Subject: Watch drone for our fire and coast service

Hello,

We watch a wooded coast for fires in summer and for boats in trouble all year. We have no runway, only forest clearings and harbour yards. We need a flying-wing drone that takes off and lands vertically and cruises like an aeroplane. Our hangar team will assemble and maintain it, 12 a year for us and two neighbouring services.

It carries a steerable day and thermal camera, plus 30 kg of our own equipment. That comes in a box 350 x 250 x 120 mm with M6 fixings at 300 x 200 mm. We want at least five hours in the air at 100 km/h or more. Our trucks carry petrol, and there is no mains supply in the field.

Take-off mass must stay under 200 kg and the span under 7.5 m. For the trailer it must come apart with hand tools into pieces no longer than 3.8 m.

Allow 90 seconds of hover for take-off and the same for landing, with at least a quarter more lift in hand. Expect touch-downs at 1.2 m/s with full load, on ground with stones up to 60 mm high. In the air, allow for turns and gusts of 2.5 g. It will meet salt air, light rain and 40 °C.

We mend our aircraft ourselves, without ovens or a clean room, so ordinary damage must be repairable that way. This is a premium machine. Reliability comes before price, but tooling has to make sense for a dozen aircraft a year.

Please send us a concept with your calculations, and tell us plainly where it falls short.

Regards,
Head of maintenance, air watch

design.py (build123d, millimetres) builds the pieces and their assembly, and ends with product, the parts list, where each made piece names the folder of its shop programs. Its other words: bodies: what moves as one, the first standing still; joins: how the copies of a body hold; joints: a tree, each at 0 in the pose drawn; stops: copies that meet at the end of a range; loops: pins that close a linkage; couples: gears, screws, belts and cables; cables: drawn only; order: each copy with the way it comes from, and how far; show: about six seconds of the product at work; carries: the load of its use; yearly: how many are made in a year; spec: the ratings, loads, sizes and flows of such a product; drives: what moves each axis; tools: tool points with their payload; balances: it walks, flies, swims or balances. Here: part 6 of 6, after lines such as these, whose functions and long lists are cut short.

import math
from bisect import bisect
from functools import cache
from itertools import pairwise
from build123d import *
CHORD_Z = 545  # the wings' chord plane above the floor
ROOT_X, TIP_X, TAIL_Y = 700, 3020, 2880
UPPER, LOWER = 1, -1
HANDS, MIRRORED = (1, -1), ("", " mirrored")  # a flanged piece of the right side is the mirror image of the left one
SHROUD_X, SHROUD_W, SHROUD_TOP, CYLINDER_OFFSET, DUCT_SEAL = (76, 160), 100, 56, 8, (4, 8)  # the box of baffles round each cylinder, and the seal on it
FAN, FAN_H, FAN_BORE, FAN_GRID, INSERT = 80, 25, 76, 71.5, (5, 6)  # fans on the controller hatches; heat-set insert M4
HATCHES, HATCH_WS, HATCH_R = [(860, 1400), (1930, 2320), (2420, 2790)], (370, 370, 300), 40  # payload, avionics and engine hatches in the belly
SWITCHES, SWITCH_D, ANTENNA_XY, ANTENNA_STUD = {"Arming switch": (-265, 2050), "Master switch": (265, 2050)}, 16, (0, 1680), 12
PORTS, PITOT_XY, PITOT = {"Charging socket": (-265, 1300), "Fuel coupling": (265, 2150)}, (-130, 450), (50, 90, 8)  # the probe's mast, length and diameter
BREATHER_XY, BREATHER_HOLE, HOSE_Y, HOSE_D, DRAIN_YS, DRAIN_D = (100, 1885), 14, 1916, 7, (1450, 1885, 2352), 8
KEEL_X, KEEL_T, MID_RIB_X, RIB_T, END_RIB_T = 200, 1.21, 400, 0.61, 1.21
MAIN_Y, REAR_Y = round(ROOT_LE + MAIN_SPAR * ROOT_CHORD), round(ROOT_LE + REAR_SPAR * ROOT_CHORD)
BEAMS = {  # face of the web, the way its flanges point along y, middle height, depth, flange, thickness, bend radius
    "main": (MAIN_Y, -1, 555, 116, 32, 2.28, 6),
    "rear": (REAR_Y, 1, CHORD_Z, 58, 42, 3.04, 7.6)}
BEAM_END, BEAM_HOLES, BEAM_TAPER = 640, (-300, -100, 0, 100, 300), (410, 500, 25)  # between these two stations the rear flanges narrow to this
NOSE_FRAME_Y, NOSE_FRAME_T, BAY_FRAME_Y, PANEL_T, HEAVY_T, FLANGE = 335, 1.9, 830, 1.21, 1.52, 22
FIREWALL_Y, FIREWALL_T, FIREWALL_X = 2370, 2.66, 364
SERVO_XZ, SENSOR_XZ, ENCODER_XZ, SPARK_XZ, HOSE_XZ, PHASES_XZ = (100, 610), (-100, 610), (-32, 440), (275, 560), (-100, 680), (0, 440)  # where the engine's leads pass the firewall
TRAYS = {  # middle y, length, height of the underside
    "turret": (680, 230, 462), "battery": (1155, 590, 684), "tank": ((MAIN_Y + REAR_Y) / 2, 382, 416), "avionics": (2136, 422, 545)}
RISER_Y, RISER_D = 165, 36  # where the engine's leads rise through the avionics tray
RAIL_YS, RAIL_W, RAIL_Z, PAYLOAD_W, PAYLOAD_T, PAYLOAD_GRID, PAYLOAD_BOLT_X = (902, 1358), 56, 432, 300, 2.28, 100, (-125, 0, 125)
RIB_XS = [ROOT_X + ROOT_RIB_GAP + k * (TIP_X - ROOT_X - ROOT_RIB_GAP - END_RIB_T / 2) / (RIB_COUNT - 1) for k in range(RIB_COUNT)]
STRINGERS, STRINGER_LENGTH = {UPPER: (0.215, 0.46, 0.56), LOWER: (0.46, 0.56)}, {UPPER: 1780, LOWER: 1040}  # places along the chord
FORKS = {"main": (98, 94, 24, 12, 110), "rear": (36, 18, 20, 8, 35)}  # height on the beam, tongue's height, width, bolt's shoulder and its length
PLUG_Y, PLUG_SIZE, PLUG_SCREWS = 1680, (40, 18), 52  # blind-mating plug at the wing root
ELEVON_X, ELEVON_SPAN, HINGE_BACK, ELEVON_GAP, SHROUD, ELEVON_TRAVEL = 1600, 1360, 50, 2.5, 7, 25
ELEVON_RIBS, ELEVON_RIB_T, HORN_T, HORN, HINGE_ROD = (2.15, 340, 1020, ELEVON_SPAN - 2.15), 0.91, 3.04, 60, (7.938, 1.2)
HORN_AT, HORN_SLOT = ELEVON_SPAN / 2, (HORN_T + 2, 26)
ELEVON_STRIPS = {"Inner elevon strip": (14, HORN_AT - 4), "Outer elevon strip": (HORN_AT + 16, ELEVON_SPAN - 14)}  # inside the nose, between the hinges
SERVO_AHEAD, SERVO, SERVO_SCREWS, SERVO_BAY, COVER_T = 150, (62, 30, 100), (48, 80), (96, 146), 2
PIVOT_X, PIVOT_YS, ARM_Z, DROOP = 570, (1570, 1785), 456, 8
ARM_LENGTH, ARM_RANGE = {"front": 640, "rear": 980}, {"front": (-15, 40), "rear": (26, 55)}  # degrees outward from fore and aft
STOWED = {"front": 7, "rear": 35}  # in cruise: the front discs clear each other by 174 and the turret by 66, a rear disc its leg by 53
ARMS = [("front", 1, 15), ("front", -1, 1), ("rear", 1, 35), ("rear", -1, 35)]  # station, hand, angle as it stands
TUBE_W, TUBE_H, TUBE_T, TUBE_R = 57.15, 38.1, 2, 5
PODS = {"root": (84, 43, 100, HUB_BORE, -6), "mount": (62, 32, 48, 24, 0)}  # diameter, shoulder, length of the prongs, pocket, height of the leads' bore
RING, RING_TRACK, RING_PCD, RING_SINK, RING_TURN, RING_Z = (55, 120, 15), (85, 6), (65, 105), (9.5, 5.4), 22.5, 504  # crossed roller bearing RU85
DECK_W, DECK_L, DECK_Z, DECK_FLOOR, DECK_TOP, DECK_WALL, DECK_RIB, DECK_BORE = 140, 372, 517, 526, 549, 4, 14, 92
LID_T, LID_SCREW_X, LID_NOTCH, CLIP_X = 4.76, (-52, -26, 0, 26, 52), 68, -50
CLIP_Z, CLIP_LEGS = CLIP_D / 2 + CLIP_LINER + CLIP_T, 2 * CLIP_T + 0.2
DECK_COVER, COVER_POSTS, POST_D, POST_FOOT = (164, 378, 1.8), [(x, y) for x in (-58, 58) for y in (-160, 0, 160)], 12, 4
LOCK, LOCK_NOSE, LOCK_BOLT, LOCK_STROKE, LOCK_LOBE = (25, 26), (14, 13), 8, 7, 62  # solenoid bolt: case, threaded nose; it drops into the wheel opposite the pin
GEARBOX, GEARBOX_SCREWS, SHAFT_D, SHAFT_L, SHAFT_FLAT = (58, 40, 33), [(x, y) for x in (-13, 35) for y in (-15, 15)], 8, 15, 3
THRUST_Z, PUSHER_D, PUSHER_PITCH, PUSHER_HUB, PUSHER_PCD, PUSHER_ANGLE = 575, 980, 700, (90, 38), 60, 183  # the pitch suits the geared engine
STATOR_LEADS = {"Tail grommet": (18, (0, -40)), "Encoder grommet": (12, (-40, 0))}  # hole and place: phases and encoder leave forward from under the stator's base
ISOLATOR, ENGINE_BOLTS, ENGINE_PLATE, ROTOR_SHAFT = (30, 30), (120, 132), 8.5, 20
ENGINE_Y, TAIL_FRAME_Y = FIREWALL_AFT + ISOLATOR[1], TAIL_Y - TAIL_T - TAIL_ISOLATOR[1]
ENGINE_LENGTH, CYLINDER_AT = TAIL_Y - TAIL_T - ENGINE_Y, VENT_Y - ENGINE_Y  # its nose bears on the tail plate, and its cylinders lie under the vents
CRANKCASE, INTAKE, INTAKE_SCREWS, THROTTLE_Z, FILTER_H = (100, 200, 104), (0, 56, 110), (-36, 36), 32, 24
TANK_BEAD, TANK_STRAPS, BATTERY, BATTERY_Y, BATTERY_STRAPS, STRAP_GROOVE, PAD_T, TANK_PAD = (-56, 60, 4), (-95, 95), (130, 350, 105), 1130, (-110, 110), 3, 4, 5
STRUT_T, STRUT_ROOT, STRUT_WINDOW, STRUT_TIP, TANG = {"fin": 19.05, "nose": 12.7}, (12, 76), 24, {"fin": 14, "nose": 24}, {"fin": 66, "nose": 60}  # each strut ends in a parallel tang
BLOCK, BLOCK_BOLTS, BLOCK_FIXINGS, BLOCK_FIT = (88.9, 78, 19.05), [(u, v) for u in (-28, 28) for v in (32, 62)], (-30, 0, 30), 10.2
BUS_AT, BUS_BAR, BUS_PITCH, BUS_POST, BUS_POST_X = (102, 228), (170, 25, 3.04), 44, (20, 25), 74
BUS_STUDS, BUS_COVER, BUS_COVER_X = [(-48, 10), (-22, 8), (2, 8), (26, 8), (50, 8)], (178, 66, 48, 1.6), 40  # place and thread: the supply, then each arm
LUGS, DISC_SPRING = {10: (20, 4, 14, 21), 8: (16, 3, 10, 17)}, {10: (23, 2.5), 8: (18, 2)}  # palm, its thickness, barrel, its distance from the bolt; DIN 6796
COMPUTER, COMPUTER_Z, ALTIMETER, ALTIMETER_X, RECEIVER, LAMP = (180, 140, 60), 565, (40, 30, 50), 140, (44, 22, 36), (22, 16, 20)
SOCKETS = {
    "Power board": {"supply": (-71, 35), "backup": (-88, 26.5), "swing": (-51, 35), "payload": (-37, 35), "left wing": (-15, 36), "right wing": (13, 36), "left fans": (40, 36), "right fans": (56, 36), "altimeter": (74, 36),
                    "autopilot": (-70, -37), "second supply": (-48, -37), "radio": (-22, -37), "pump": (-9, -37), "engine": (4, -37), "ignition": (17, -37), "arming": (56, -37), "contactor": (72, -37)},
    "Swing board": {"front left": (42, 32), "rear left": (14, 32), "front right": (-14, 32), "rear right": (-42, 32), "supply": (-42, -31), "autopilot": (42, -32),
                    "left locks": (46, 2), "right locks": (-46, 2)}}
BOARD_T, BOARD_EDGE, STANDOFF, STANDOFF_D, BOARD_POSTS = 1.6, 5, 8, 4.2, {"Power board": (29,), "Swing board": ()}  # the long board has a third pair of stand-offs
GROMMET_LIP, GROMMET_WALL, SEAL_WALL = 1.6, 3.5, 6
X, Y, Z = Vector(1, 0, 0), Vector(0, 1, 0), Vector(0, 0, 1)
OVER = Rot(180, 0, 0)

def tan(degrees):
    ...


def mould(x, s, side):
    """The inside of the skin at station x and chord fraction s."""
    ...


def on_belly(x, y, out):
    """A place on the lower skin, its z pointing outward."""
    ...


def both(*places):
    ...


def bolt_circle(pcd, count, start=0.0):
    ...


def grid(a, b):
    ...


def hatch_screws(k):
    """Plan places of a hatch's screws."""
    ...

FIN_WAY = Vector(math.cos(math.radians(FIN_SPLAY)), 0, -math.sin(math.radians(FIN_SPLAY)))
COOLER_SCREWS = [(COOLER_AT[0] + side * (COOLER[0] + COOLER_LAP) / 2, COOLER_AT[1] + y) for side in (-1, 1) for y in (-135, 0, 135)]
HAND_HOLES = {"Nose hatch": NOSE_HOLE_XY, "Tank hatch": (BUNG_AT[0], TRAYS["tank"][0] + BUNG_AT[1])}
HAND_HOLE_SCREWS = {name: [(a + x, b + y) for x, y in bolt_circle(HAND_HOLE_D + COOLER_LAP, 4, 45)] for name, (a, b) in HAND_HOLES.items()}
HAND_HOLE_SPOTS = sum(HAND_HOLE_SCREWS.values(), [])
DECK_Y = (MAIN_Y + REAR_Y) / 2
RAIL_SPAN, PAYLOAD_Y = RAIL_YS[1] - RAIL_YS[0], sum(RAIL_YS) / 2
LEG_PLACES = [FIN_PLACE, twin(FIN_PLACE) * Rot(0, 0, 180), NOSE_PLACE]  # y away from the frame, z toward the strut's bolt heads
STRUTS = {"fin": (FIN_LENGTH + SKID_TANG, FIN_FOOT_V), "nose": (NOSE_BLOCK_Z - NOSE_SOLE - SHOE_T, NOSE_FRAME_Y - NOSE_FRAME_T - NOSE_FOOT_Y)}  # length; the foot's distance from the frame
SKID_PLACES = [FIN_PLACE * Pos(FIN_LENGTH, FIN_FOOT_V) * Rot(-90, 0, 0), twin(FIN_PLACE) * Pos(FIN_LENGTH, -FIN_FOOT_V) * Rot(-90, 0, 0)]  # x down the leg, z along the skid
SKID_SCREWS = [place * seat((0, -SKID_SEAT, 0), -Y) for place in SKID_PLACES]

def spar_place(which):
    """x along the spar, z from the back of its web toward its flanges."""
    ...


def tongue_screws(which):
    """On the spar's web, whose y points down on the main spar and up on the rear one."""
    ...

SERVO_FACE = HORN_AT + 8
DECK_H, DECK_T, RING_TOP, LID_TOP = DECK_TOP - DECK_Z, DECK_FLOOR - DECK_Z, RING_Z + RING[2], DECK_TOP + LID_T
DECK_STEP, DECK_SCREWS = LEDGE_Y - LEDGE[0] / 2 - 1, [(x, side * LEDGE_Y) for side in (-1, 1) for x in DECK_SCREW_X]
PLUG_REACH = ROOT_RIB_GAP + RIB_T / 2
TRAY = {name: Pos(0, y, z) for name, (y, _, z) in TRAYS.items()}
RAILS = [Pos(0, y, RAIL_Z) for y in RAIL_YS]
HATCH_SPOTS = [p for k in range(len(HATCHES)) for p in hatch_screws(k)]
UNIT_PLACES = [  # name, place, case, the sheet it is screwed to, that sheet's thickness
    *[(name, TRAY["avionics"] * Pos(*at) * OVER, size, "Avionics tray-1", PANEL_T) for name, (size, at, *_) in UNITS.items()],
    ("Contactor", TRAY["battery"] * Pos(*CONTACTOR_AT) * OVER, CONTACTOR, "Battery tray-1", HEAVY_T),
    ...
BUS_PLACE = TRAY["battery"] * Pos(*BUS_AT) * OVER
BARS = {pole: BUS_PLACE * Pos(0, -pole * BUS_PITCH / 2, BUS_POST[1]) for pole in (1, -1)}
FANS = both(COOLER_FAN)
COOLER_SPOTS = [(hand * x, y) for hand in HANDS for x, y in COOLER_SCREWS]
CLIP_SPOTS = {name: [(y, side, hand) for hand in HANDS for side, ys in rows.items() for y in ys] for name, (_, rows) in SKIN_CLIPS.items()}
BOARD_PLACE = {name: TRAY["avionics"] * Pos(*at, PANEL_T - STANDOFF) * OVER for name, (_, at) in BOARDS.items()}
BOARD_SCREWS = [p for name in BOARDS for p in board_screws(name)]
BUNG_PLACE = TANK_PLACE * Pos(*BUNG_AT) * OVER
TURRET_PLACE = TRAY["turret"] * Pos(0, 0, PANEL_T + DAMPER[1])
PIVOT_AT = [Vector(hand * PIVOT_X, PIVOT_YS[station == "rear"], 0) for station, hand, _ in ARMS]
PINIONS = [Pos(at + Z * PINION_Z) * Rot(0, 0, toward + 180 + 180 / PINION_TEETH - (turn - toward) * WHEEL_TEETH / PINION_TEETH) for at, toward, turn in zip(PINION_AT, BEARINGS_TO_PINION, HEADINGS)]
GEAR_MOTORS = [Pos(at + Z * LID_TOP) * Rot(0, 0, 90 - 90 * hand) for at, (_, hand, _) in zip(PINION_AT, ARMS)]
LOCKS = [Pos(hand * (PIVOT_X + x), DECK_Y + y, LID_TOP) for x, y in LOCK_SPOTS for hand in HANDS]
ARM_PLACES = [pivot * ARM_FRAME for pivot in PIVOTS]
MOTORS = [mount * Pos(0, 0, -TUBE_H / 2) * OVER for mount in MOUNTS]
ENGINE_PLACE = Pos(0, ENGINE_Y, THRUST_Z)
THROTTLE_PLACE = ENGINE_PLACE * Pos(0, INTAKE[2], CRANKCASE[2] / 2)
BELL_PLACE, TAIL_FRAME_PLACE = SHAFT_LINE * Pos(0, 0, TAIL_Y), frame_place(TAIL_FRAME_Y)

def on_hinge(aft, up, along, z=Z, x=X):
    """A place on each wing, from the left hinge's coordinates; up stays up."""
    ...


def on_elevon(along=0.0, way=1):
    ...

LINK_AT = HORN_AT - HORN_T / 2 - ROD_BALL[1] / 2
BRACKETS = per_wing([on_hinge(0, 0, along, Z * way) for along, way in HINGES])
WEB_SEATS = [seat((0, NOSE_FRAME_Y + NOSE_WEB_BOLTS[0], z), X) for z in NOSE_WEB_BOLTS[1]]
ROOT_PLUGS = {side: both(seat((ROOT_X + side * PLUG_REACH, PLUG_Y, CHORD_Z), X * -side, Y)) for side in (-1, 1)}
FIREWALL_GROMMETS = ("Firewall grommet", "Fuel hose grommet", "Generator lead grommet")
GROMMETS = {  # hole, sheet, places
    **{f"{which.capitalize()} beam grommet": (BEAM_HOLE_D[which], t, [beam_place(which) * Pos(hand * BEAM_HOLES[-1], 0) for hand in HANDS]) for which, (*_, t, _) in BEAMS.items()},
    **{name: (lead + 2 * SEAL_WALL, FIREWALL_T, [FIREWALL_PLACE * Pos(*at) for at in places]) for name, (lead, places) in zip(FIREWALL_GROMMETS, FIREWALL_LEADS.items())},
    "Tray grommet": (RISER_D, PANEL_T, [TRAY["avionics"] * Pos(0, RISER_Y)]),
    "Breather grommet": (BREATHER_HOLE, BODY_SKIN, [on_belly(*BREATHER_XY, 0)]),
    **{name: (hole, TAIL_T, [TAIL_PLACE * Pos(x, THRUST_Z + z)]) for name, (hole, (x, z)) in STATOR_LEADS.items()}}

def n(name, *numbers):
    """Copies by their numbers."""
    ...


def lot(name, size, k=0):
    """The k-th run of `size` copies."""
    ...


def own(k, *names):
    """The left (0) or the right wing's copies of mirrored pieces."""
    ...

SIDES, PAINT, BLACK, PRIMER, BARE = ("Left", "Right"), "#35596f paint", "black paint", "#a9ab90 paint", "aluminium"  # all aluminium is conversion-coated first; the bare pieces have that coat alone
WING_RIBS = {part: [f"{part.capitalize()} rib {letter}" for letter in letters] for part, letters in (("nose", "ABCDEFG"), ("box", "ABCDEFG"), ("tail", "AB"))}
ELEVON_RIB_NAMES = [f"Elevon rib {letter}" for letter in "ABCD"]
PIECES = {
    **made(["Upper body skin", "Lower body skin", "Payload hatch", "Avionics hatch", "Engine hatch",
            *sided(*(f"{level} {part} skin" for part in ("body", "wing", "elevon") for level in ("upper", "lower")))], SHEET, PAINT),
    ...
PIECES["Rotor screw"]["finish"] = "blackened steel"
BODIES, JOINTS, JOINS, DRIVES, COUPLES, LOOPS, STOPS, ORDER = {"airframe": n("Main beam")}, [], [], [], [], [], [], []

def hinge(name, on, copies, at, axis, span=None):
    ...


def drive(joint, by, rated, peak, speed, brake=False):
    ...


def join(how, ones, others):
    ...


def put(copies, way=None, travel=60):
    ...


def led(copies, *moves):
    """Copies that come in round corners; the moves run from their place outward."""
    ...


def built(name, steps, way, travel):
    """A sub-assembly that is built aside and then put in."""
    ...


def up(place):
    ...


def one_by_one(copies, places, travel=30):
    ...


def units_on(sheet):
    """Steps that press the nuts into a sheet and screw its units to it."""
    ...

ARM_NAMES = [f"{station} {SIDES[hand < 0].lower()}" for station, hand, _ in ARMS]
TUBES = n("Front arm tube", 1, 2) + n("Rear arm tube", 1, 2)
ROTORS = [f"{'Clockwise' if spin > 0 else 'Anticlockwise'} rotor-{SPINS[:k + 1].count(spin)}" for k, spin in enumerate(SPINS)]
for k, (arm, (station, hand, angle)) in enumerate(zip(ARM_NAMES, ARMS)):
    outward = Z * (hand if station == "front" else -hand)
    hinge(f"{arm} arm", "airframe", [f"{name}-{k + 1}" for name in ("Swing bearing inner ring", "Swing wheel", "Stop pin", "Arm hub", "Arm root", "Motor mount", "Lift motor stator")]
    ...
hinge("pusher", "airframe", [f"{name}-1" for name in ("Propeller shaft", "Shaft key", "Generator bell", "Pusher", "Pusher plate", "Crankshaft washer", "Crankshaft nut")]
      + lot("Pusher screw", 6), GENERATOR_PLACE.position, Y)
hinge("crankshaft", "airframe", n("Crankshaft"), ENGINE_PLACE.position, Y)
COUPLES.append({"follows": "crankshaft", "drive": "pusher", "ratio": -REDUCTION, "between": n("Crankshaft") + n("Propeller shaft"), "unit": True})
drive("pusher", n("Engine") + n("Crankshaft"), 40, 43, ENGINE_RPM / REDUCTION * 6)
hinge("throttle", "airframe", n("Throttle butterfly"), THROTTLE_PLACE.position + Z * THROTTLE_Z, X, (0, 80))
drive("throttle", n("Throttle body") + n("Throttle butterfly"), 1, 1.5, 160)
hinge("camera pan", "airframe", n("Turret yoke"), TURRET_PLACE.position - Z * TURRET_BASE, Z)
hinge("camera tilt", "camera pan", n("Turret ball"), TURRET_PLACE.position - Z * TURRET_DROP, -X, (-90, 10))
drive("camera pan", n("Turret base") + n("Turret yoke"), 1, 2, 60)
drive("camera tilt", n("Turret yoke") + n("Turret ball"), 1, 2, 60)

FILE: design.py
for k, side in enumerate(SIDES):
    wing, axis = side.lower(), up(on_hinge(0, 0, 0)[k]) * HANDS[k]
    pivot, crank, crank_pin, horn_pin = (on_hinge(aft, height, along)[k].position for aft, height, along in ((0, 0, HORN_AT), (-SERVO_AHEAD, 0, SERVO_FACE), (-SERVO_AHEAD, -HORN, LINK_AT), (0, -HORN, LINK_AT)))
    pins = [[f"{name}-{2 * k + end}" for name in ("Rod end ball", "Link screw", "Link nut")] for end in (1, 2)]
    hinge(f"{wing} elevon", "airframe", [f"{side} {level} elevon skin-1" for level in ("upper", "lower")] + [f"{name}-{k + 1}" for name in (*ELEVON_RIB_NAMES, *ELEVON_STRIPS, "Elevon horn", "Elevon edge bead", "Hinge rod")] + pins[1],
          pivot, axis, (-ELEVON_TRAVEL, ELEVON_TRAVEL))
    hinge(f"{wing} servo arm", "airframe", n("Servo arm", k + 1) + pins[0], crank, axis)
    hinge(f"{wing} pushrod", f"{wing} servo arm", n("Pushrod", k + 1) + lot("Rod end", 2, k) + lot("Jam nut", 2, k), crank_pin, axis)
    LOOPS.append({"between": [f"{wing} pushrod", f"{wing} elevon"], "at": list(horn_pin), "axis": list(axis)})
    drive(f"{wing} elevon", n("Elevon servo", k + 1) + n("Servo arm", k + 1), 16, 20, 150)

# ---- Bonds and press fits of the body
# Each upper skin is bonded to its lower skin by a strip inside the leading edge and a bead inside the trailing edge; ribs and frames are bonded by their flanges
# Every screw without a lock nut goes in with thread-locker, and those of the wing roots, legs and pivots are grade 12.9
SKINS, BEAM_COPIES, KEELS = n("Upper body skin") + n("Lower body skin"), n("Main beam") + n("Rear beam"), lot("Keel", 2)
BULKHEADS, SHELVES = n("Nose bulkhead") + n("Bay bulkhead"), n("Turret shelf") + n("Battery tray") + n("Tank floor") + n("Avionics tray") + lot("Payload rail", 2)
HATCH_NAMES, HATCH_COUNTS = ("Payload hatch", "Avionics hatch", "Engine hatch"), [len(hatch_screws(k)) for k in range(len(HATCHES))]
HATCH_NUMBERS = [range(sum(HATCH_COUNTS[:k]) + 1, sum(HATCH_COUNTS[:k + 1]) + 1) for k in range(len(HATCHES))]
FLANKS = {level: n(f"Left {level} body skin") + n(f"Right {level} body skin") for level in ("upper", "lower")}
join("weld", SKINS[:1], FLANKS["upper"])
join("weld", SKINS[1:], FLANKS["lower"])
join("glue", SKINS, KEELS + BULKHEADS + n("Firewall") + n("Tail frame") + n("Nose web"))
for skin, (level, flanks) in zip(SKINS, FLANKS.items()):
    join("glue", n(f"{level.capitalize()} firewall flange"), n("Firewall") + [skin] + flanks)
for beam, which in zip(BEAM_COPIES, BEAMS):
    for k, rib in enumerate(KEELS + own(0, "Mid rib") + own(1, "Mid rib")):
        join("glue", n(f"{which.capitalize()} beam cleat", k + 1), [beam, rib])
for name, clips in CLIP_SPOTS.items():
    for k, (_, side, hand) in enumerate(clips):
        join("glue", n(name, k + 1), [KEELS[hand < 0], SKINS[side == LOWER]])
join("glue", KEELS, BULKHEADS + SHELVES)
join("glue", n("Upper body skin"), n("Left vent duct") + n("Right vent duct"))
for name, numbers in zip(HATCH_NAMES, HATCH_NUMBERS):
    join("glue", n(f"{name} land"), n("Lower body skin"))
    join("press", n(f"{name} land"), n("Hatch nut", *numbers))

for k, side in enumerate(SIDES):
    join("glue", [flanks[k] for flanks in FLANKS.values()], own(k, "Mid rib", "Body root rib", "Body nose strip", "Body edge bead") + n("Firewall"))
    join("glue", SKINS, own(k, "Body nose strip"))
    join("glue", n(f"{side} vent duct"), n("Duct seal", k + 1))
    join("glue", BEAM_COPIES[k:k + 1], n("Beam pad", k + 1))
    join("glue", n("Skid", k + 1), lot("Skid cap", 2, k))
    join("glue", n("Keel angle", k + 1), n("Keel", k + 1) + n("Firewall"))
    join("glue", n("Rear strut", k + 1), n(f"{side} fin root") + n("Fin tip", k + 1) + n("Skid", k + 1))
    join("glue", n("Leg angle", k + 1), n("Keel", k + 1) + n("Firewall"))
    join("glue", n("Leg block", k + 1), n("Firewall"))
    for j, which in enumerate(BEAMS):
        join("glue", BEAM_COPIES[j:j + 1], n(f"{side} {which} fork") + n("Deck ledge", 2 * k + j + 1))
    join("press", n("Payload rail", k + 1), lot("Rail nut", 3, k))
    join("glue", n(f"{side} controller land"), FLANKS["lower"][k:k + 1])
    join("press", n(f"{side} controller land"), lot("Controller hatch nut", len(COOLER_SCREWS), k))
    join("press", n(f"{side} controller hatch"), lot("Fan insert", 4, k))
    join("glue", n("Tank strap", k + 1), n("Tank pad", k + 1))
for k, (_, hand, _) in enumerate(ARMS):
    join("glue", TUBES[k:k + 1], n("Arm root", k + 1) + n("Motor mount", k + 1))
    join("press", n("Swing wheel", k + 1), n("Stop pin", k + 1))
    join("press", n("Swing deck", 1 + (hand < 0)), n("Lower pinion bush", k + 1))
    join("press", n("Deck lid", 1 + (hand < 0)), n("Upper pinion bush", k + 1) + n("Clip nut", k + 1))
join("glue", n("Nose post"), n("Nose bulkhead") + n("Nose web"))
for k, name in enumerate(HAND_HOLES):
    join("glue", n(f"{name} land"), n("Lower body skin"))
    join("press", n(f"{name} land"), lot("Hand hole nut", 4, k))
join("glue", n("Engine hatch"), n("Scoop"))
join("clamp", n("Engine"), n("Tailpipe"))
join("glue", n("Battery tray"), lot("Battery pad", 2))
join("glue", n("Nose strut"), n("Nose fairing"))
join("glue", n("Nose shoe"), n("Nose foot"))
join("press", n("Avionics tray"), lot("Stand-off", len(BOARD_SCREWS)))
join("press", n("Battery tray"), lot("Strap nut", 4) + lot("Bus cover nut", 2))
join("press", n("Tank floor"), lot("Strap nut", 4, 1))
join("press", n("Fuel tank"), n("Tank bung"))

# ---- The body's frame
ORDER += [put(BEAM_COPIES), *built("left keel", [put(KEELS[:1]), *units_on(KEELS[0])], X, 500), put(BULKHEADS[:1], -X, 700),
          *built("bay bulkhead", [put(BULKHEADS[1:]), *units_on(BULKHEADS[1])], -X, 700)]
BUS = [put(lot("Bus insulator", 4), -Z), put(lot("Insulator screw", 4), Z)]
for k in range(len(BARS)):
    lugs, washers, bolts, nuts = (n(f"Supply {part}", k + 1) + lot(f"Feed {part}", len(ARMS), k) for part in ("lug", "washer", "bolt", "nut"))
    BUS += built(f"bus bar {k + 1}", [put(n("Bus bar", k + 1)), put(lugs, -Z), put(washers, -Z), put(bolts, -Z), put(nuts, Z)], -Z, 80)
ORDER += built("turret shelf", [put(n("Turret shelf")), *units_on("Turret shelf-1"), put(lot("Turret damper", 4), Z), put(lot("Lower damper screw", 4), -Z),
                                put(n("Turret plate"), Z), put(lot("Upper damper screw", 4), Z)], -X, 700)
ORDER += built("battery tray", [put(n("Battery tray")), put(lot("Strap nut", 4) + lot("Bus cover nut", 2), Z), *units_on("Battery tray-1"),
                                *BUS, put(lot("Bus screw", 4), -Z), put(n("Bus cover"), -Z, 80), put(lot("Bus cover screw", 2), -Z), put(lot("Battery pad", 2), -Z)], -X, 700)
ORDER += built("tank floor", [put(n("Tank floor")), put(lot("Strap nut", 4, 1), -Z)], -X, 900)
ORDER += built("avionics tray", [put(n("Avionics tray")), put(n("Tray grommet"), Z, 15), put(lot("Stand-off", len(BOARD_SCREWS)), Z), *units_on("Avionics tray-1"), put(n("Power board") + n("Swing board"), -Z), put(lot("Board screw", len(BOARD_SCREWS)), -Z)], -X, 900)
for k in range(len(RAILS)):
    ORDER += built(f"payload rail {k + 1}", [put(n("Payload rail", k + 1)), put(lot("Rail nut", 3, k), Z)], -X, 700)
ORDER += [*built("right keel", [put(KEELS[1:]), *units_on(KEELS[1])], -X, 500), put(own(0, "Mid rib"), X, 300), put(own(1, "Mid rib"), -X, 300), put(lot("Keel angle", 2), Y, 300),
          put(lot("Main beam cleat", 4) + lot("Rear beam cleat", 4), Z, 250), put(lot("Main beam grommet", 2) + lot("Rear beam grommet", 2), Y, 15), put(lot("Beam pad", 2), Z, 200)]
ORDER += [put([f"{name}-{k + 1}" for name, clips in CLIP_SPOTS.items() for k, (*_, on) in enumerate(clips) if on == hand], X * hand, 30) for hand in HANDS]
ORDER += built("firewall", [put(n("Firewall")), put(n("Upper firewall flange") + n("Lower firewall flange"), Y), put([copy for name in FIREWALL_GROMMETS for copy in lot(name, len(GROMMETS[name][2]))], Y, 15),
                            put(lot("Leg block", 2) + lot("Engine isolator", 4), Y, 100),
                            put(lot("Leg angle", 2), -Y), put(lot("Block screw", 6) + lot("Isolator screw", 4), -Y)], Y, 100)
ORDER += [put(n("Leg block", 3) + n("Nose post"), Z, 350), put(lot("Post screw", 3), Y, 30), put(n("Nose web"), -X, 40), put(lot("Web screw", len(WEB_SEATS)), -X, 30), put(lot("Web nut", len(WEB_SEATS)), X, 20)]
for k, side in enumerate(SIDES):
    ORDER += [put(lot("Deck ledge", 2, k), Z, 200), put(n(f"{side} main fork") + n(f"{side} rear fork"), X * HANDS[k], 220),
              put(lot("Fork screw", 6, k), -Y), put(lot("Fork screw", 3, 4 + k), Y), put(lot("Fork nut", 3, k), Y),
              put(n("Fork tie", k + 1), Z, 200), put(lot("Tie screw", 2, 2 * k), -Y), put(lot("Tie screw", 2, 2 * k + 1), Y),
              put(n("Main anchor nut", k + 1) + n("Rear anchor nut", k + 1), Z), put(lot("Anchor screw", 2, k) + lot("Anchor screw", 2, 2 + k), Z)]


def flanks_on(level):
    return [put([flank], X * hand) for flank, hand in zip(FLANKS[level], HANDS)]


# ---- Lower skin, legs, tank, turret and engine, all while the top is open. The tank stays in for good, and its bung comes out below; the engine, undone through its hatch, comes out at the tail.
LANDS = [step for name, numbers in zip(HATCH_NAMES, HATCH_NUMBERS) for step in built(
    f"{name} land", [put(n(f"{name} land")), *one_by_one(n("Hatch nut", *numbers), [on_belly(*HATCH_SPOTS[j - 1], 0) * OVER for j in numbers])], Z, 300)]
for k, side in enumerate(SIDES):
    seats = [on_belly(HANDS[k] * x, y, 0) * OVER for x, y in COOLER_SCREWS]
    LANDS += built(f"{side} controller land", [put(n(f"{side} controller land")), *one_by_one(lot("Controller hatch nut", len(seats), k), seats, 15)], Z, 300)
for k, (name, screws) in enumerate(HAND_HOLE_SCREWS.items()):
    LANDS += built(f"{name} land", [put(n(f"{name} land")), *one_by_one(lot("Hand hole nut", 4, k), [on_belly(*p, 0) * OVER for p in screws], 15)], Z, 300)
PANEL_PARTS = SWITCHES | PORTS | {"Antenna": ANTENNA_XY, "Pitot probe": PITOT_XY}
FITTINGS = [step for (part, at), nut in zip(PANEL_PARTS.items(), lot("Switch nut", 4) + lot("Antenna nut", 2))
            for step in (put(n(part), up(on_belly(*at, 0))), put([nut], -up(on_belly(*at, 0))))] + [put(n("Breather grommet"), -Z, 15)]
for k, hand in enumerate(HANDS):
    ORDER += built(f"root rib {k + 1}", [put(own(k, "Body root rib")), put(n("Root socket", k + 1), X * -hand), put(lot("Plug screw", 2, k), X * hand)], X * hand, 100)
ORDER += built("lower skin", [put(SKINS[1:]), *flanks_on("lower"), put(own(0, "Body nose strip") + own(1, "Body nose strip"), Z, 100), *LANDS, *FITTINGS], -Z, 500)
ORDER += built("tail frame", [put(n("Tail frame")), put(lot("Tail isolator", 4), Y), put(lot("Tail isolator screw", 4), -Y)], Z, 400)
LEGS = [("Rear strut-1", ["Left fin root-1", "Fin tip-1"], FIN_WAY), ("Rear strut-2", ["Right fin root-1", "Fin tip-2"], Vector(-FIN_WAY.X, 0, FIN_WAY.Z)),
        ("Nose strut-1", ["Nose fairing-1"], -Z)]
for k, ((strut, covers, way), place) in enumerate(zip(LEGS, LEG_PLACES)):
    length, foot = STRUTS["nose" if way == -Z else "fin"]
    along = (way * (length - BLOCK[0] / 2) + Plane(place).y_dir * (foot - sum(STRUT_ROOT) / 2)).normalized()
    ORDER += [put([strut], way, 220), put(lot("Strut screw", 4, k), up(place), 40),
              *[put([cover], along, length) for cover in covers]]
for k, (_, _, way) in enumerate(LEGS[:2]):
    caps = [put(n("Skid cap", 2 * k + j + 1), up(SKID_PLACES[k]) * end, 20) for j, end in enumerate(HANDS)]
    ORDER += [*built(f"skid {k + 1}", [put(n("Skid", k + 1)), *caps], way, 60), put(n("Skid screw", k + 1), up(SKID_SCREWS[k]), 40)]
ORDER += [put(n("Nose shoe"), -Z), put(lot("Shoe screw", 2), -Z), put(n("Nose foot"), -Z)]
ORDER += [put(n("Fuel tank"), Z, 400), put(n("Tank bung"), -Z, 310), put(lot("Tank pad", 2), Z, 400), put(lot("Tank strap", 2), Z, 400), put(lot("Strap screw", 4, 1), Z, 350),
          put(n("Turret base") + n("Turret yoke") + n("Turret ball"), -Z, 200), put(lot("Turret screw", 4), Z)]
ORDER += built("engine", [put(n("Engine") + n("Crankshaft") + n("Propeller shaft")), put(n("Throttle body") + n("Throttle butterfly"), Z), put(lot("Throttle screw", 2), Z, 120),
                          put(n("Tail plate"), Y, 150), put(n("Tail grommet") + n("Encoder grommet"), Y, 15), put(n("Shaft key"), Plane(BELL_PLACE).x_dir, 20),
                          put(n("Generator stator") + n("Generator bell"), Y, 130), put(lot("Generator screw", 4), Y, 80)], Y, 600)
ORDER += [put(lot("Tail isolator screw", 4, 1), Y), put(n("Tailpipe"), -Z, 120)]
ORDER += [led(n("Engine screw", k + 1), Y * 30, X * (x / 3), Z * 400) for k, (x, _) in enumerate(grid(*ENGINE_BOLTS))]
DUCTS = [step for k, side in enumerate(SIDES) for step in built(f"{side} vent", [put(n(f"{side} vent duct")), put(n("Duct seal", k + 1), -Z, 20)], -Z, 200)]
ORDER += [put(own(0, "Body edge bead") + own(1, "Body edge bead"), Z), *built("upper skin", [put(SKINS[:1]), *flanks_on("upper"), *DUCTS], Z, 400)]

# ---- Wings
MAIN_SCREWS, REAR_SCREWS = (len(tongue_screws(which)) for which in FORKS)
REAR_TONGUE_SCREWS = lot("Tongue screw", 2 * (MAIN_SCREWS + REAR_SCREWS))[2 * MAIN_SCREWS:]
for k, (side, hand) in enumerate(zip(SIDES, HANDS)):
    out, along, aft = X * hand, up(on_hinge(0, 0, 0)[k]), up(on_hinge(0, 0, 0, X, Y)[k])
    upper, lower, main, rear, frame, cover, nose, tail = (n(f"{side} {name}") for name in ("upper wing skin", "lower wing skin", "main spar", "rear spar", "servo frame", "servo cover", "tip nose", "tip tail"))
    rib, lift = {part: own(k, *names) for part, names in WING_RIBS.items()}, Plane(on_elevon()[k]).y_dir * hand
    closing, ends, lens = own(k, "Inner closing rib", "Outer closing rib"), own(k, "Wing root rib", "Tip rib"), n(("Red lens", "Green lens")[k])
    strip, beads, doubler = own(k, "Wing nose strip"), own(k, "Wing edge bead", "Tip edge bead"), own(k, "Hinge doubler")
    elevon_ribs, elevon_skins = [f"{name}-{k + 1}" for name in (*ELEVON_RIB_NAMES[:2], "Elevon horn", *ELEVON_RIB_NAMES[2:])], n(f"{side} upper elevon skin") + n(f"{side} lower elevon skin")
    elevon_strips, elevon_bead = [f"{name}-{k + 1}" for name in ELEVON_STRIPS], n("Elevon edge bead", k + 1)
    stringers = {level: lot(name, len(STRINGERS[level]), k) for level, name in ((UPPER, "Stringer"), (LOWER, "Lower stringer"))}
    join("glue", upper + lower, main + rear + sum(rib.values(), []) + closing + ends + strip + beads)
    join("glue", rear, rib["box"] + rib["tail"] + closing + doubler + n("Rear tongue", k + 1))
    join("glue", main, rib["nose"] + rib["box"] + n("Main tongue", k + 1) + n("Spar cap", k + 1))
    join("glue", upper, stringers[UPPER])
    join("glue", lower, stringers[LOWER] + frame)
    join("glue", elevon_ribs, elevon_skins + n("Hinge rod", k + 1))
    join("glue", elevon_skins, elevon_strips + elevon_bead)
    join("press", frame, lot("Cover insert", 4, k))
    join("press", ends[1:], lot("Tip nut", 2, k))
    join("glue", nose, tail + lens)
    brackets = []
    for j, (bracket, nuts) in enumerate(((n("Hinge bracket", 2 * k + 1), lot("Bracket nut", 2, 2 * k)), (n("Horn bracket", k + 1), lot("Bracket nut", 4, 2 + k)),
                                         (n("Hinge bracket", 2 * k + 2), lot("Bracket nut", 2, 2 * k + 1))), 3 * k):
        join("press", bracket, n("Hinge bush", j + 1) + nuts)
        brackets.append(built(f"hinge {j + 1}", [put(bracket), put(nuts, aft, 10), put(n("Hinge bush", j + 1), -up(BRACKETS[j]), 15)], along, ELEVON_SPAN))
    threaded = [put([name], along, ELEVON_SPAN) for name in elevon_ribs]
    elevon = [put(n("Hinge rod", k + 1)), threaded[0], *brackets[0], *threaded[1:3], *brackets[1], threaded[3], *brackets[2], threaded[4], led(elevon_strips, aft * -15, Z * 60),
              led(elevon_skins[1:], lift * -4, Z * -100), put(elevon_bead, lift), put(elevon_skins[:1], lift)]
    pushrod = [put(n("Pushrod", k + 1))] + [put(n(name, 2 * k + end) + n("Rod end ball", 2 * k + end) * (name == "Rod end"), aft * way, 30) for name in ("Jam nut", "Rod end") for end, way in ((1, -1), (2, 1))]
    ORDER += built(f"{side} wing", [
        put(main), led(n("Spar cap", k + 1), Z * -15, Y * 80), put(n("Main tongue", k + 1), -Y), put(lot("Tongue screw", MAIN_SCREWS, k), up(both(spar_place("main"))[k]), 40), put(rib["box"], Y, 100), put(rib["nose"], -Y, 100),
        *built(f"{side} rear spar", [put(rear), put(doubler, -aft, 40), put(n("Rear tongue", k + 1), Y), put(REAR_TONGUE_SCREWS[k * REAR_SCREWS:(k + 1) * REAR_SCREWS], -aft, 40)], Y, 100), put(rib["tail"], Y, 100), put(closing, aft, 100),
        *built(f"{side} elevon", elevon, aft, 300), led(lot("Bracket screw", 4, k) + lot("Horn bracket screw", 4, k), aft * -40, Z * 100),
        *built(f"{side} wing root rib", [put(ends[:1]), put(n("Root plug", k + 1), out), put(lot("Plug screw", 2, 2 + k), -out)], -out, 100),
        *built(f"{side} lower skin", [put(lower), put(strip + stringers[LOWER], Z, 100), *built(f"{side} servo frame", [put(frame), put(lot("Cover insert", 4, k), -Z, 15)], Z, 100)], -Z, 200),
        *built(f"{side} tip rib", [put(ends[1:]), put(lot("Tip nut", 2, k), -out, 10), *units_on(ends[1])], Z, 100), put(beads, Z),
        *built(f"{side} upper skin", [put(upper), put(stringers[UPPER], -Z, 100)], Z, 200), put(lot("Access plug", 2, k), -Z, 15),
        *built(f"{side} tip cap", [put(nose), put(tail, Y), put(lens, out)], out, 100), put(lot("Tip screw", 2, k), out, 150),
        *built(f"{side} servo", [put(cover), put(n("Elevon servo", k + 1) + n("Servo arm", k + 1), Z, 100), put(lot("Servo screw", 4, k), -Z)], -Z, 100), put(lot("Cover screw", 4, k), -Z),
        *built(f"{side} pushrod", pushrod, -Z, 60), put(lot("Link screw", 2, k), -along, 30), put(lot("Link nut", 2, k), along, 20)], out, 200)
ORDER += [put(lot("Main wing bolt", 2) + lot("Rear wing bolt", 2), -Z, 100)]

# ---- Swing decks, arms, batteries, payload, hatches and propellers, all from below but the pusher, which goes on from aft
for k, side in enumerate(SIDES):
    deck, lid = [put(n("Swing deck", k + 1))], [put(n("Deck lid", k + 1))]
    for j in (j for j, (_, hand, _) in enumerate(ARMS) if hand == HANDS[k]):
        deck += [put(n("Lower pinion bush", j + 1), Z), put(n("Swing bearing outer ring", j + 1) + n("Swing bearing inner ring", j + 1), -Z), put(lot("Ring screw", 8, j), -Z),
                 *built(f"wheel {j + 1}", [put(n("Swing wheel", j + 1)), put(n("Stop pin", j + 1), Z)], Z, 60), put(lot("Wheel screw", 8, j), Z)]
        lid += [put(n("Upper pinion bush", j + 1) + n("Clip nut", j + 1), -Z), put(n("Swing motor", j + 1) + n("Swing motor shaft", j + 1), Z), put(lot("Swing motor screw", 4, j), -Z),
                put(n("Swing pinion", j + 1), -Z), put(n("Pinion set screw", j + 1), Plane(PINIONS[j]).x_dir, 15), put(n("Lead clip", j + 1) + n("Clip liner", j + 1), Z), put(n("Clip screw", j + 1), Z),
                put(n("Arm lock", j + 1) + n("Arm lock bolt", j + 1), Z), put(n("Arm lock nut", j + 1), -Z)]
    ORDER += [*built(f"{side} deck", [*deck, *built(f"{side} swing drive", lid, Z, 100), put(lot("Lid screw", len(LID_SCREW_X), k), Z)], -Z, 200),
              put(lot("Deck screw", len(DECK_SCREWS), k), -Z), put(n(f"{side} deck cover"), -Z), put(lot("Deck cover screw", len(COVER_POSTS), k), -Z)]
for k, arm in enumerate(ARM_NAMES):
    along, down = Plane(ARM_PLACES[k]).x_dir, up(MOTORS[k])
    ORDER += [put(n("Arm hub", k + 1), -Z, 100),
              *built(f"{arm} arm", [put(TUBES[k:k + 1]), put(n("Arm root", k + 1), -along, 120), put(n("Motor mount", k + 1), along, 100), put(lot("Root screw", 4, k) + lot("Mount screw", 4, k), down),
                                    put(n("Lift motor stator", k + 1) + n("Lift motor bell", k + 1), down), put(lot("Lift motor screw", 4, k), -down)], -Z, 100),
              put(lot("Pivot screw", 8, k), -Z, 80), put(ROTORS[k:k + 1], down), put(n("Rotor plate", k + 1), down), put(lot("Rotor screw", 4, k), down)]
ORDER += [put(n("Lift battery", 1), -Z, 400), put(n("Lift battery", 2), -Z, 400), put(lot("Battery strap", 2), -Z, 400), put(lot("Strap screw", 4), -Z, 400),
          put(n("Payload plate"), -Z, 200), put(lot("Payload screw", 6), -Z, 100),
          *one_by_one([f"{name}-1" for name in HAND_HOLES], [on_belly(*at, 0) for at in HAND_HOLES.values()]), *one_by_one(lot("Hand hole screw", len(HAND_HOLE_SPOTS)), [on_belly(*p, 0) for p in HAND_HOLE_SPOTS]),
          put([f"{name}-1" for name in HATCH_NAMES[:2]], -Z), *built("engine hatch", [put(n("Engine hatch")), put(n("Scoop"), -Z)], -Z, 150), *one_by_one(lot("Hatch screw", len(HATCH_SPOTS)), [on_belly(*p, 0) for p in HATCH_SPOTS]),
          put(n("Pusher"), Y, 80), put(n("Pusher plate"), Y), put(lot("Pusher screw", 6), Y), put(n("Crankshaft washer"), Y), put(n("Crankshaft nut"), Y)]
for k, side in enumerate(SIDES):
    way = up(FANS[k])
    ORDER += built(f"{side} controller hatch", [put(n(f"{side} controller hatch")), put(lot("Fan insert", 4, k), way, 15), put(n("Bay fan", k + 1), way), put(lot("Bay fan screw", 4, k), way)], -way, 80)
ORDER += one_by_one(lot("Controller hatch screw", len(COOLER_SPOTS)), [on_belly(*p, 0) for p in COOLER_SPOTS])

# ---- Wiring and hoses
# The looms are laced to keels and trays every 150, over edging where they cross a window, and have plugs at each deck and arm; these are not drawn
CABLES, RED, DARK, GREY, ORANGE, HOSE = [], "red rubber", "black rubber", "grey rubber", "orange rubber", "yellow rubber"
LOOM_Z, LANE_X, OUTER_X = 470, 180, 262  # under the trays; between tank and keel; outside the keel


def cable(d, finish, corners, arm=None, spread=(Vector(),)):
    """Leads along straight runs with round bends, side by side at the offsets given. Below its bearing a lead lies on `arm`."""
    corners = [Vector(p) for p in corners]
    ways = [(b - a).normalized() for a, b in zip(corners, corners[1:])]
    room = [(b - a).length * (0.98 if k in (0, len(ways) - 1) else 0.49) for k, (a, b) in enumerate(zip(corners, corners[1:]))]
    for offset in spread:
        through = [(corners[0] + offset, ways[0])]
        for k, (u, v) in enumerate(zip(ways, ways[1:])):
            back = min((3.2 * d + offset.length) * tan(u.get_angle(v) / 2), room[k], room[k + 1])
            through.append((corners[k + 1] - u * back + offset, u))
            offset = offset.rotate(Axis((0, 0, 0), u.cross(v)), u.get_angle(v))
            through.append((corners[k + 1] + v * back + offset, v))
        through.append((corners[-1] + offset, ways[-1]))
        CABLES.append({"d": d, "finish": finish, "through": [[arm if arm and p.Z < RING_Z else "airframe", list(p), list(way)] for p, way in through]})


def socket(name, along=0.0, across=0.0, k=0):
    """A point on a unit's socket."""
    place, size = [(place, size) for unit, place, size, *_ in UNIT_PLACES if unit == name][k]
    return (place * Pos(along, across, size[2])).position


def header(board, name):
    return (BOARD_PLACE[f"{board} board"] * Pos(*SOCKETS[f"{board} board"][name], BOARD_T)).position


def level(p, z):
    """From a socket straight to a level."""
    return [p, Vector(p.X, p.Y, z)]


def jumper(d, finish, a, b, z=LOOM_Z, by=(), end_z=None):
    cable(d, finish, level(a, z) + [(*p, z)[:3] for p in by] + level(b, end_z or z)[::-1])


def lane(hand, end=MAIN_Y - 60):
    """Past the tank, under both beams."""
    return [(hand * LANE_X, REAR_Y + 40), (hand * LANE_X, end)]


def stud(pole, k):
    """The open end of a lug's barrel."""
    x, d = BUS_STUDS[k]
    _, t, barrel, reach = LUGS[d]
    return (BARS[pole] * Pos(x, -pole * reach, BUS_BAR[2] + t + 2 * barrel)).position


def inside_belly(at, *depths):
    """Points on the axis of a part in the lower skin."""
    return [on_belly(*at, -depth).position for depth in depths]


def terminal(hand, pole):
    return Vector(hand * BATTERY[0] / 2 + pole * 11, BATTERY_Y + BATTERY[1] / 2 + 5, TRAYS["battery"][2] - PAD_T - BATTERY[2] / 2 - 10)


def in_wing(hand, x, s):
    a, b = mould(x, s, UPPER), mould(x, s, LOWER)
    return Vector(hand * x, a.Y, (a.Z + b.Z) / 2)


# Lift supply: the packs in series, main fuse, contactor, bars, feed fuses, speed controllers, motors
for a, b, finish, z in ((terminal(-1, 1), terminal(1, -1), RED, 560), (terminal(1, 1), socket("Main fuse", 5), RED, 575), (socket("Main fuse", -5), socket("Contactor", 5), RED, 585),
                        (socket("Contactor", -5), stud(1, 0), RED, 545), (terminal(-1, -1), stud(-1, 0), DARK, 530)):
    jumper(11, finish, a, b, z)

for k, (arm, (station, hand, _)) in enumerate(zip(ARM_NAMES, ARMS)):
    esc, rear = 2 * (hand < 0) + (station == "rear"), station == "rear"
    for pole, finish in ((1, RED), (-1, DARK)):
        end, x, z = socket("Speed controller", -12 - pole * 5.5, -3 * hand, esc), hand * (BEAM_HOLES[-1] - pole * 6), BEAMS["main"][2] + 6 - 12 * rear
        start, y = stud(pole, 4 - rear if hand > 0 else 1 + rear), BUS_PLACE.position.Y + pole * 12
        run = [*level(start, z), (hand * LANE_X, y, z), (x, y, z)]
        if pole > 0:  # by way of its fuse
            a, b = (socket("Feed fuse block", along * (1 - 2 * rear), k=hand < 0) for along in (16.5, 5.5))
            cable(10, finish, [*level(start, a.Z), (hand * LANE_X, y, a.Z), (hand * OUTER_X, y, a.Z), (hand * OUTER_X, a.Y, a.Z), a])
            run, z = [b, (x, b.Y, b.Z)], b.Z
        cable(10, finish, [*run, (x, end.Y, z), end + X * (hand * 20), end])
    start, pivot, tube = socket("Speed controller", 12, 2 * hand, esc), PIVOT_AT[k] + Z * (LID_TOP + CLIP_Z), Plane(ARM_PLACES[k])
    run = [start, start + X * (hand * 50), pivot - X * (hand * 200), pivot, tube.from_local_coords((-2, 0, PODS["root"][4] - 1)), tube.from_local_coords((170, 0, PODS["root"][4])),
           tube.from_local_coords((300, 0, 1)), tube.from_local_coords((ARM_LENGTH[station] - 14, 0, 1)), tube.from_local_coords((ARM_LENGTH[station] + 4, 0, -TUBE_H / 2))]
    cable(6.9, ORANGE, run, f"{arm} arm", [Vector(0, y, z) for y, z in bolt_circle(8, 3, 90)])
    cable(2.4, GREY, run, f"{arm} arm", [Vector(0, 0, -5.6)])
    end = (GEAR_MOTORS[k] * Pos(GEARBOX[0] + 41, 0, GEARBOX[2] / 2)).position + Y * (-14 if rear else 14)
    x, y, z = hand * (OUTER_X + 70 + 10 * rear), DECK_Y + (12 if rear else -12), LOOM_Z + 14 + 7 * rear
    cable(5, DARK, [*level(header("Swing", arm), z), (hand * KEEL_X, 2010, z), (x, 1960, z), (x, y, z), (x, y, end.Z), (end.X, y, end.Z), end])
    end, x, y = LOCKS[k].position + Vector(-hand * LOCK[0] / 2, 0, 14), hand * (MID_RIB_X - 25 - 8 * rear), PIVOT_YS[rear] + (32 if rear else -32)
    cable(3, GREY, [*level(header("Swing", f"{arm.split()[1]} locks"), z + 12), (hand * KEEL_X, 2025, z + 12), (x, 1970, z + 20), (x, y, z + 20), (x, y, end.Z), (end.X - hand * 60, y, end.Z), end])

# Starting and charging: the regulator through its fuse, the socket through its relay and fuse, both to the packs' side of the contactor
jumper(5, RED, socket("Starter fuse", -4), socket("Contactor", 5, 6), 592)
jumper(4, RED, socket("Charger fuse", -4), socket("Contactor", 5, -6), 600)
jumper(4, RED, socket("Charging relay", 4), socket("Charger fuse", 4), 635)
for pole, finish, z, starter, charger in ((1, RED, LOOM_Z - 10, socket("Starter fuse", 4), socket("Charging relay", -4)), (-1, DARK, LOOM_Z - 4, stud(-1, 0), stud(-1, 0))):
    jumper(5, finish, socket("Generator regulator", 15, pole * 4), starter, z, [*lane(1), (LANE_X, MAIN_Y - 60, 520)], 520)
    cable(4, finish, [*inside_belly(PORTS["Charging socket"], 29, 60), (-KEEL_X - 20, 1350, z + 45), (-LANE_X + 30, 1350, z + 45), *level(charger, z + 45)[::-1]], spread=[Y * (3 * pole)])
for end in (socket("Charging relay", 0, 3), terminal(-1, 0)):  # the pilot pins feed the relay's coil; the CAN pins reach both packs, and so does the autopilot
    cable(3, GREY, [*inside_belly(PORTS["Charging socket"], 29, 66), (-KEEL_X - 20, 1340, LOOM_Z + 54), (-LANE_X + 30, 1340, LOOM_Z + 54), *level(end, LOOM_Z + 54)[::-1]])
jumper(3, GREY, terminal(-1, 0), terminal(1, 0), 545)
jumper(3, GREY, socket("Autopilot", 8, -4), terminal(1, 0), LOOM_Z + 10, [*lane(1), (LANE_X - 12, MAIN_Y - 70, 510)], 510)

# Generator: phases and encoder leave the stator forward through the tail plate, and pass the silencer on its right
for d, finish, (_, (x, z)), (hole_x, hole_z), aside, end in zip((11, 5), (ORANGE, GREY), STATOR_LEADS.values(), (PHASES_XZ, ENCODER_XZ), (0, 12), (socket("Generator regulator", -13), socket("Generator regulator", 5, 8))):
    cable(d, finish, [(x, TAIL_Y + GROMMET_LIP + 0.4, THRUST_Z + z), (x, 2790, THRUST_Z + z), (-125 - aside, 2735, 480 + aside), (-125 - aside, 2520, hole_z + aside), (hole_x, 2450 - aside, hole_z),
                      (hole_x, 2320, hole_z), *level(end, hole_z)[::-1]])

# Avionics supply and signals
jumper(8, RED, socket("Backup battery"), header("Power", "backup"), LOOM_Z - 15)
jumper(8, RED, socket("Generator regulator", -5), header("Power", "supply"))
jumper(6, RED, header("Power", "swing"), header("Swing", "supply"), LOOM_Z + 20)
for name, unit in (("autopilot", "Autopilot"), ("radio", "Data radio"), ("pump", "Fuel pump"), ("engine", "Engine controller"), ("ignition", "Ignition")):
    jumper(4, DARK, header("Power", name), socket(unit), LOOM_Z + 8)
jumper(3, DARK, header("Power", "second supply"), socket("Autopilot", -6), LOOM_Z + 2)
for along, end in ((-12, socket("Data radio", 8)), (-4, socket("Engine controller", -8)), (2, socket("Generator regulator", 5, -8)), (8, header("Swing", "autopilot"))):
    jumper(3, GREY, socket("Autopilot", along, 4), end, LOOM_Z + 14)
jumper(3, GREY, socket("Engine controller", 8), socket("Ignition", -8), LOOM_Z + 25)
jumper(3, DARK, header("Power", "contactor"), socket("Contactor", 0, 6), LOOM_Z - 8, [*lane(-1), (-LANE_X, MAIN_Y - 60, 600)], 600)
jumper(3, GREY, socket("Autopilot", -8, -4), socket("Main fuse", 0, 4), LOOM_Z, [*lane(-1), (-LANE_X + 12, MAIN_Y - 70, 520)], 520)
for d, finish, start, hand, z in ((6, DARK, header("Power", "payload"), -1, LOOM_Z + 12), (4, GREY, socket("Data radio", -8), 1, LOOM_Z + 14)):
    end = socket("Mission computer", 18 * hand)
    cable(d, finish, [*level(start, z), *[(*p, z) for p in lane(hand, end.Y + 35)], (hand * LANE_X, end.Y + 35, end.Z), end + Y * 35, end])
cable(7, DARK, [socket("Mission computer"), socket("Mission computer") + Y * 35, (0, BAY_FRAME_Y + 95, 660), (85, BAY_FRAME_Y + 45, 660), (85, BAY_FRAME_Y - 45, 660),
                *level(TURRET_PLACE.position, 560)[::-1]])
for finish, start, x in ((GREY, socket("Autopilot", 12, -4), 115), (DARK, header("Power", "altimeter"), 120)):
    cable(3, finish, [*level(start, LOOM_Z + 5), *[(*p, LOOM_Z + 5) for p in lane(1, RAIL_YS[0] + 60)], (x, BAY_FRAME_Y + 40, 485), (x, BAY_FRAME_Y - 18, 485),
                      (x, BAY_FRAME_Y - 18, 436), (x + 22, TRAYS["turret"][0] + 70, 436), (x + 22, TRAYS["turret"][0] + ALTIMETER[0] / 2, 436)])
cable(4, "white rubber", [*level(socket("Autopilot", 0, 4), LOOM_Z + 22), *[(*p, LOOM_Z + 22) for p in lane(-1, RAIL_YS[0] + 80)], (PITOT_XY[0], BAY_FRAME_Y + 60, 500),
                          (PITOT_XY[0], PITOT_XY[1] + 80, 500), *inside_belly(PITOT_XY, 60, 13)], spread=[X * 2.2, X * -2.2])  # pitot and static hoses
jumper(4, DARK, socket("Data radio", 0, 6), *inside_belly(ANTENNA_XY, 13), 404)
jumper(3, GREY, socket("Data radio", 0, -6), socket("Engine controller", -14, 4), LOOM_Z + 2)
for name, start in (("Arming switch", header("Power", "arming")), ("Master switch", socket("Generator regulator", 0, -8)), ("Master switch", socket("Backup battery", 12))):
    x, y = SWITCHES[name]
    cable(4, RED, [*level(start, LOOM_Z), (math.copysign(KEEL_X + 10, x), y, LOOM_Z + 6), *inside_belly((x, y), 62, 29)])
for k, (side, hand) in enumerate(zip(SIDES, HANDS)):
    front, rear = (socket("Speed controller", 0, 7 * hand, 2 * k + j) for j in (0, 1))
    cable(3, GREY, [*level(socket("Autopilot", 4 * hand, -4), LOOM_Z - 4), (hand * OUTER_X, 1960, LOOM_Z - 4), (hand * OUTER_X, rear.Y, LOOM_Z - 4), (hand * OUTER_X, rear.Y, rear.Z), rear])
    cable(3, GREY, [rear, (hand * (OUTER_X - 10), rear.Y, rear.Z), (hand * (OUTER_X - 10), front.Y, front.Z), front])
    fan = (FANS[k] * Pos(0, 0, FAN_H)).position
    cable(3, DARK, [*level(header("Power", f"{side.lower()} fans"), LOOM_Z + 18), (hand * KEEL_X, 1990, LOOM_Z + 18), (fan.X, 1940, LOOM_Z + 28), (fan.X, fan.Y, LOOM_Z + 28), fan])
    inside, outside = ((ROOT_PLUGS[way][k] * Pos(0, 0, PLUG_REACH - 26)).position for way in (-1, 1))
    x, z = hand * BEAM_HOLES[-1], DECK_TOP + 15
    cable(5, DARK, [*level(header("Power", f"{side.lower()} wing"), LOOM_Z), (x, 2030, LOOM_Z), (x, 1950, CHORD_Z), (x, 1830, CHORD_Z), (hand * 365, PLUG_Y, z),
                    (hand * (PIVOT_X + 56), PLUG_Y, z), inside - X * (hand * 14), inside])
    servo = on_hinge(-SERVO_AHEAD - SERVO[0] / 2, 0, SERVO_FACE + SERVO[2] / 2)[k].position
    cable(5, DARK, [outside, outside + X * (hand * 30), in_wing(hand, RIB_XS[1] - 80, 0.43), in_wing(hand, RIB_XS[5] + 60, 0.43), on_hinge(-SERVO_AHEAD - 65, 0, SERVO_FACE + SERVO[2] / 2)[k].position, servo])
    for unit, s, shift in (("Satellite receiver", 0.4, 4), ("Navigation lamp", 0.39, -4)):
        end, tip = socket(unit, k=k), in_wing(hand, TIP_X, 0.5) + Y * shift
        cable(3, GREY, [outside - Y * (8 - shift), outside - Y * (8 - shift) + X * (hand * 25), in_wing(hand, RIB_XS[1] - 80, s), in_wing(hand, RIB_XS[-2] + 60, s), tip - X * (hand * 50),
                        tip + X * (hand * (58 + shift)), end + X * (hand * 22), end])

# Engine: throttle, crank sensor, fuel and plugs, each through its own grommet
RISER = (TRAY["avionics"] * Pos(0, RISER_Y)).position
for d, finish, start, (x, y), (hole_x, hole_z), run in (
        (5, DARK, socket("Engine controller", 0, 5), (9, -6), SERVO_XZ, [(60, 2450, 659), (34, 2465, 659), (THROTTLE_PLACE * Pos(34, -20, THROTTLE_Z)).position]),
        (5, GREY, socket("Engine controller", 0, -5), (-9, -6), SENSOR_XZ, [(-75, ENGINE_Y + 30, THRUST_Z + 15), (-CRANKCASE[0] / 2, ENGINE_Y + 30, THRUST_Z + 15)]),
        (HOSE_D, HOSE, socket("Fuel pump", 8), (0, 0), HOSE_XZ, [(THROTTLE_PLACE * Pos(-16, -16, 20)).position])):
    cable(d, finish, [*level(start, LOOM_Z - 20), (x, RISER.Y + y, LOOM_Z - 20), (x, RISER.Y + y, hole_z), (hole_x, FIREWALL_Y - 36, hole_z), (hole_x, FIREWALL_Y + 50, hole_z), *run])
for hand in HANDS:
    (x, z), plug = SPARK_XZ, (ENGINE_PLACE * Pos(hand * 184, CYLINDER_AT + hand * CYLINDER_OFFSET)).position
    cable(5, ORANGE, [*level(socket("Ignition", 8, hand * 4), LOOM_Z + 20), (hand * 150, 2235, LOOM_Z + 20), (hand * 250, 2235, LOOM_Z + 20), (hand * x, 2335, z), (hand * x, 2440, z), (hand * 228, plug.Y, plug.Z), plug])
cable(HOSE_D, HOSE, [*level(socket("Fuel pump", 0, 4), LOOM_Z - 10), (LANE_X - 20, 2095, LOOM_Z - 10), (KEEL_X + 25, 2095, LOOM_Z + 10), *inside_belly(PORTS["Fuel coupling"], 72, 29)])
for (x, y), d, finish, end in zip(bolt_circle(30, 3, 90), (HOSE_D, 3, HOSE_D), (HOSE, GREY, HOSE), (None, level(socket("Autopilot", 0, -4), LOOM_Z + 20), level(socket("Fuel pump", -8), LOOM_Z - 10))):
    start = (BUNG_PLACE * Pos(x, y, 14)).position  # breather, level probe and outlet run aft under the tank's floor
    foot = [(start.X, HOSE_Y, start.Z), (start.X, HOSE_Y, end[1].Z), *end[::-1]] if end else [start + Y * 50, (*BREATHER_XY, start.Z), on_belly(*BREATHER_XY, 3).position]
    cable(d, finish, [start, *foot])

# ---- Ratings
# It takes off at 174 kg with 26 litres of petrol and its payload. In hover a front rotor gives 480 N at 3150 rpm and a rear one 390 N; each gives 720 N at 3800 rpm.
# Its centre of mass then lies at y 1650, 65 ahead of the middle of the rotors and 12 % of the mean chord ahead of the neutral point; it must not fly with less than 12 kg in the payload bay.
# Yaw in hover: the rotors' reactions and the lean of their thrust add up, to about 90 N m at full difference.
# The pusher takes the engine's whole power at 3400 to 3500 rpm. The wing roots are for 3.2 g.
# Each lock takes 200 N m in the shear of its pin; the autopilot starts a lift rotor only when that arm's lock is home.
# The engine is stopped before the descent. The regulator turns the pusher one blade up by the generator's encoder and holds it there; the autopilot descends below 2 m only once it reports so.
# The reflex trims it at 174 kg with the elevons 3 degrees down at 35 m/s, level at 30 m/s and 10 degrees up at 22 m/s.
# The scoop takes in 0.3 kg/s at 25 m/s, which leaves 35 K warmer; the engine gives more than idle only in forward flight, and its filter breathes the cold air.
# In flight the arms go no further in than STOWED, where their worms hold them. An arm goes on to its inner stop only on the ground, for carrying, with the blades laid along the arms.
PAYLOAD_KG, ROTOR_THRUST = 30, 720

ARMS_OUT = {f"{arm} arm": ARM_RANGE[station][1] - angle for arm, (station, _, angle) in zip(ARM_NAMES, ARMS)}
ARMS_IN = {f"{arm} arm": STOWED[station] - angle for arm, (station, _, angle) in zip(ARM_NAMES, ARMS)}


def rotors(turns):
    return {f"{arm} rotor": 360 * turns for arm in ARM_NAMES}


def locks(travel):
    return {f"{arm} lock": travel for arm in ARM_NAMES}


SHOW = [
    {"move": ARMS_OUT, "seconds": 1},
    {"move": locks(LOCK_STROKE), "seconds": 0.2},
    {"move": rotors(4), "seconds": 1.3, "steady": True},
    {"move": {**rotors(7), "pusher": 720, "throttle": 80}, "seconds": 1.1, "steady": True},
    {"move": {**locks(0), "pusher": 900}, "seconds": 0.2, "steady": True},
    {"move": {**ARMS_IN, "pusher": 1800, "left elevon": 25, "right elevon": -25, "camera tilt": -60}, "seconds": 1.2, "steady": True},
    {"move": {"pusher": 2880, "left elevon": -25, "right elevon": 25, "camera pan": 180}, "seconds": 1.2, "steady": True},
    {"move": {"pusher": 3600, "left elevon": 0, "right elevon": 0, "camera pan": 360, "camera tilt": 0, "throttle": 30}, "seconds": 0.9, "steady": True}]

product = {
    "name": "VTOL flying wing", "yearly": 12, "balances": True,
    "pieces": PIECES, "bodies": BODIES, "joins": JOINS, "joints": JOINTS, "couples": COUPLES, "loops": LOOPS, "stops": STOPS, "drives": DRIVES, "order": ORDER, "show": SHOW,

    # Rails
    #   89 V, 400 A in hover and 950 A for seconds: two 12S packs in series, main fuse, contactor with precharge, bus bars of 76 mm2 on insulators (leads 50 mm2).
    #   The regulator cranks the engine from these packs (25 A) and recharges them in cruise, through the 40 A starter fuse on the packs' side of the contactor (6 mm2).
    #   The charging socket is dead until a charger's pilot closes the charging relay; its fuse is 15 A, and its CAN pins give the charger each pack's cell voltages and temperature.
    #   28 V, 30 A: the regulator's step-down from the 89 V rail, and the backup battery, each through its own ideal diode and lead (10 mm2); neither carries the starter.
    #   The power board fuses it, and again for each wing, the payload, the fans, the swing board and the contactor's coil.
    #   Six 3 A converters on the power board: 12 V for pump and ignition, 12 V for the engine controller, 12 V for radio and lamps, 5 V twice for the autopilot's two inputs, 5 V for the sensors.
    #   Each 12 V and 5 V branch that leaves the body has a fuse of its own.
    #   5 V, 0.1 A on the swing board, from its own regulator, for its controller and the encoders.
    # Drives and sensors
    #   Lift motors: a speed controller each, fed by two 25 mm2 leads, the positive one through a 250 A fuse; three 16 mm2 phases and the encoder's lead go down the pivot's bore and along the arm. CAN from the autopilot.
    #   Swing motors: a DRV8871 each on the swing board, pulsed to 24 V and limited to 1.15 A; one six-core cable carries the motor's pair and its encoder. Each arm finds its zero on its outer stop.
    #   Arm locks: a MOSFET on the swing board draws the two bolts of a side; their switches are in series on one of its inputs.
    #   Fans (28 V 0.3 A): one on each controller hatch, on the power board's fan sockets; they run whenever the master switch is on.
    #   Elevon servos (28 V 3 A), tip lamps and satellite receivers: the power board's wing sockets, through the plug at each wing root.
    #   Engine: throttle servo, injector and crank sensor on the engine controller; two plug leads from the ignition; the regulator cranks it through the generator's phases (10 mm2, 5 s).
    #   Generator: its encoder's lead goes to the regulator, which the autopilot tells by CAN to start, generate or park.
    #   Turret: 28 V and Ethernet from the mission computer; its slip ring, motors and encoders are inside it. Video goes on to the radio.
    #   Altimeter (5 V from the power board), fuel probe and the fuse's current sensor: autopilot inputs. Two hoses lead from the pitot probe to the autopilot's ports.
    # Stop: the master switch works the regulator's relay and the backup battery's output, and so the whole 28 V rail. One pole of the arming switch is in series with the contactor's coil, the other feeds
    #   ignition and fuel pump. The radio's kill lines drop the contactor and stop the engine.
    "cables": CABLES,
    "tools": [{"on": "Payload plate-1", "at": [0, PAYLOAD_Y, RAIL_Z], "payload_kg": PAYLOAD_KG}],
    "carries": [{"on": n("Payload plate"), "newtons": round(9.81 * PAYLOAD_KG)}],
    "spec": {"grams": 109000, "volts": 89, "loads": [{"on": f"Motor mount-{k + 1}", "newtons": ROTOR_THRUST, "way": list(-up(motor)), "at": list(motor.position)} for k, motor in enumerate(MOTORS)]}}
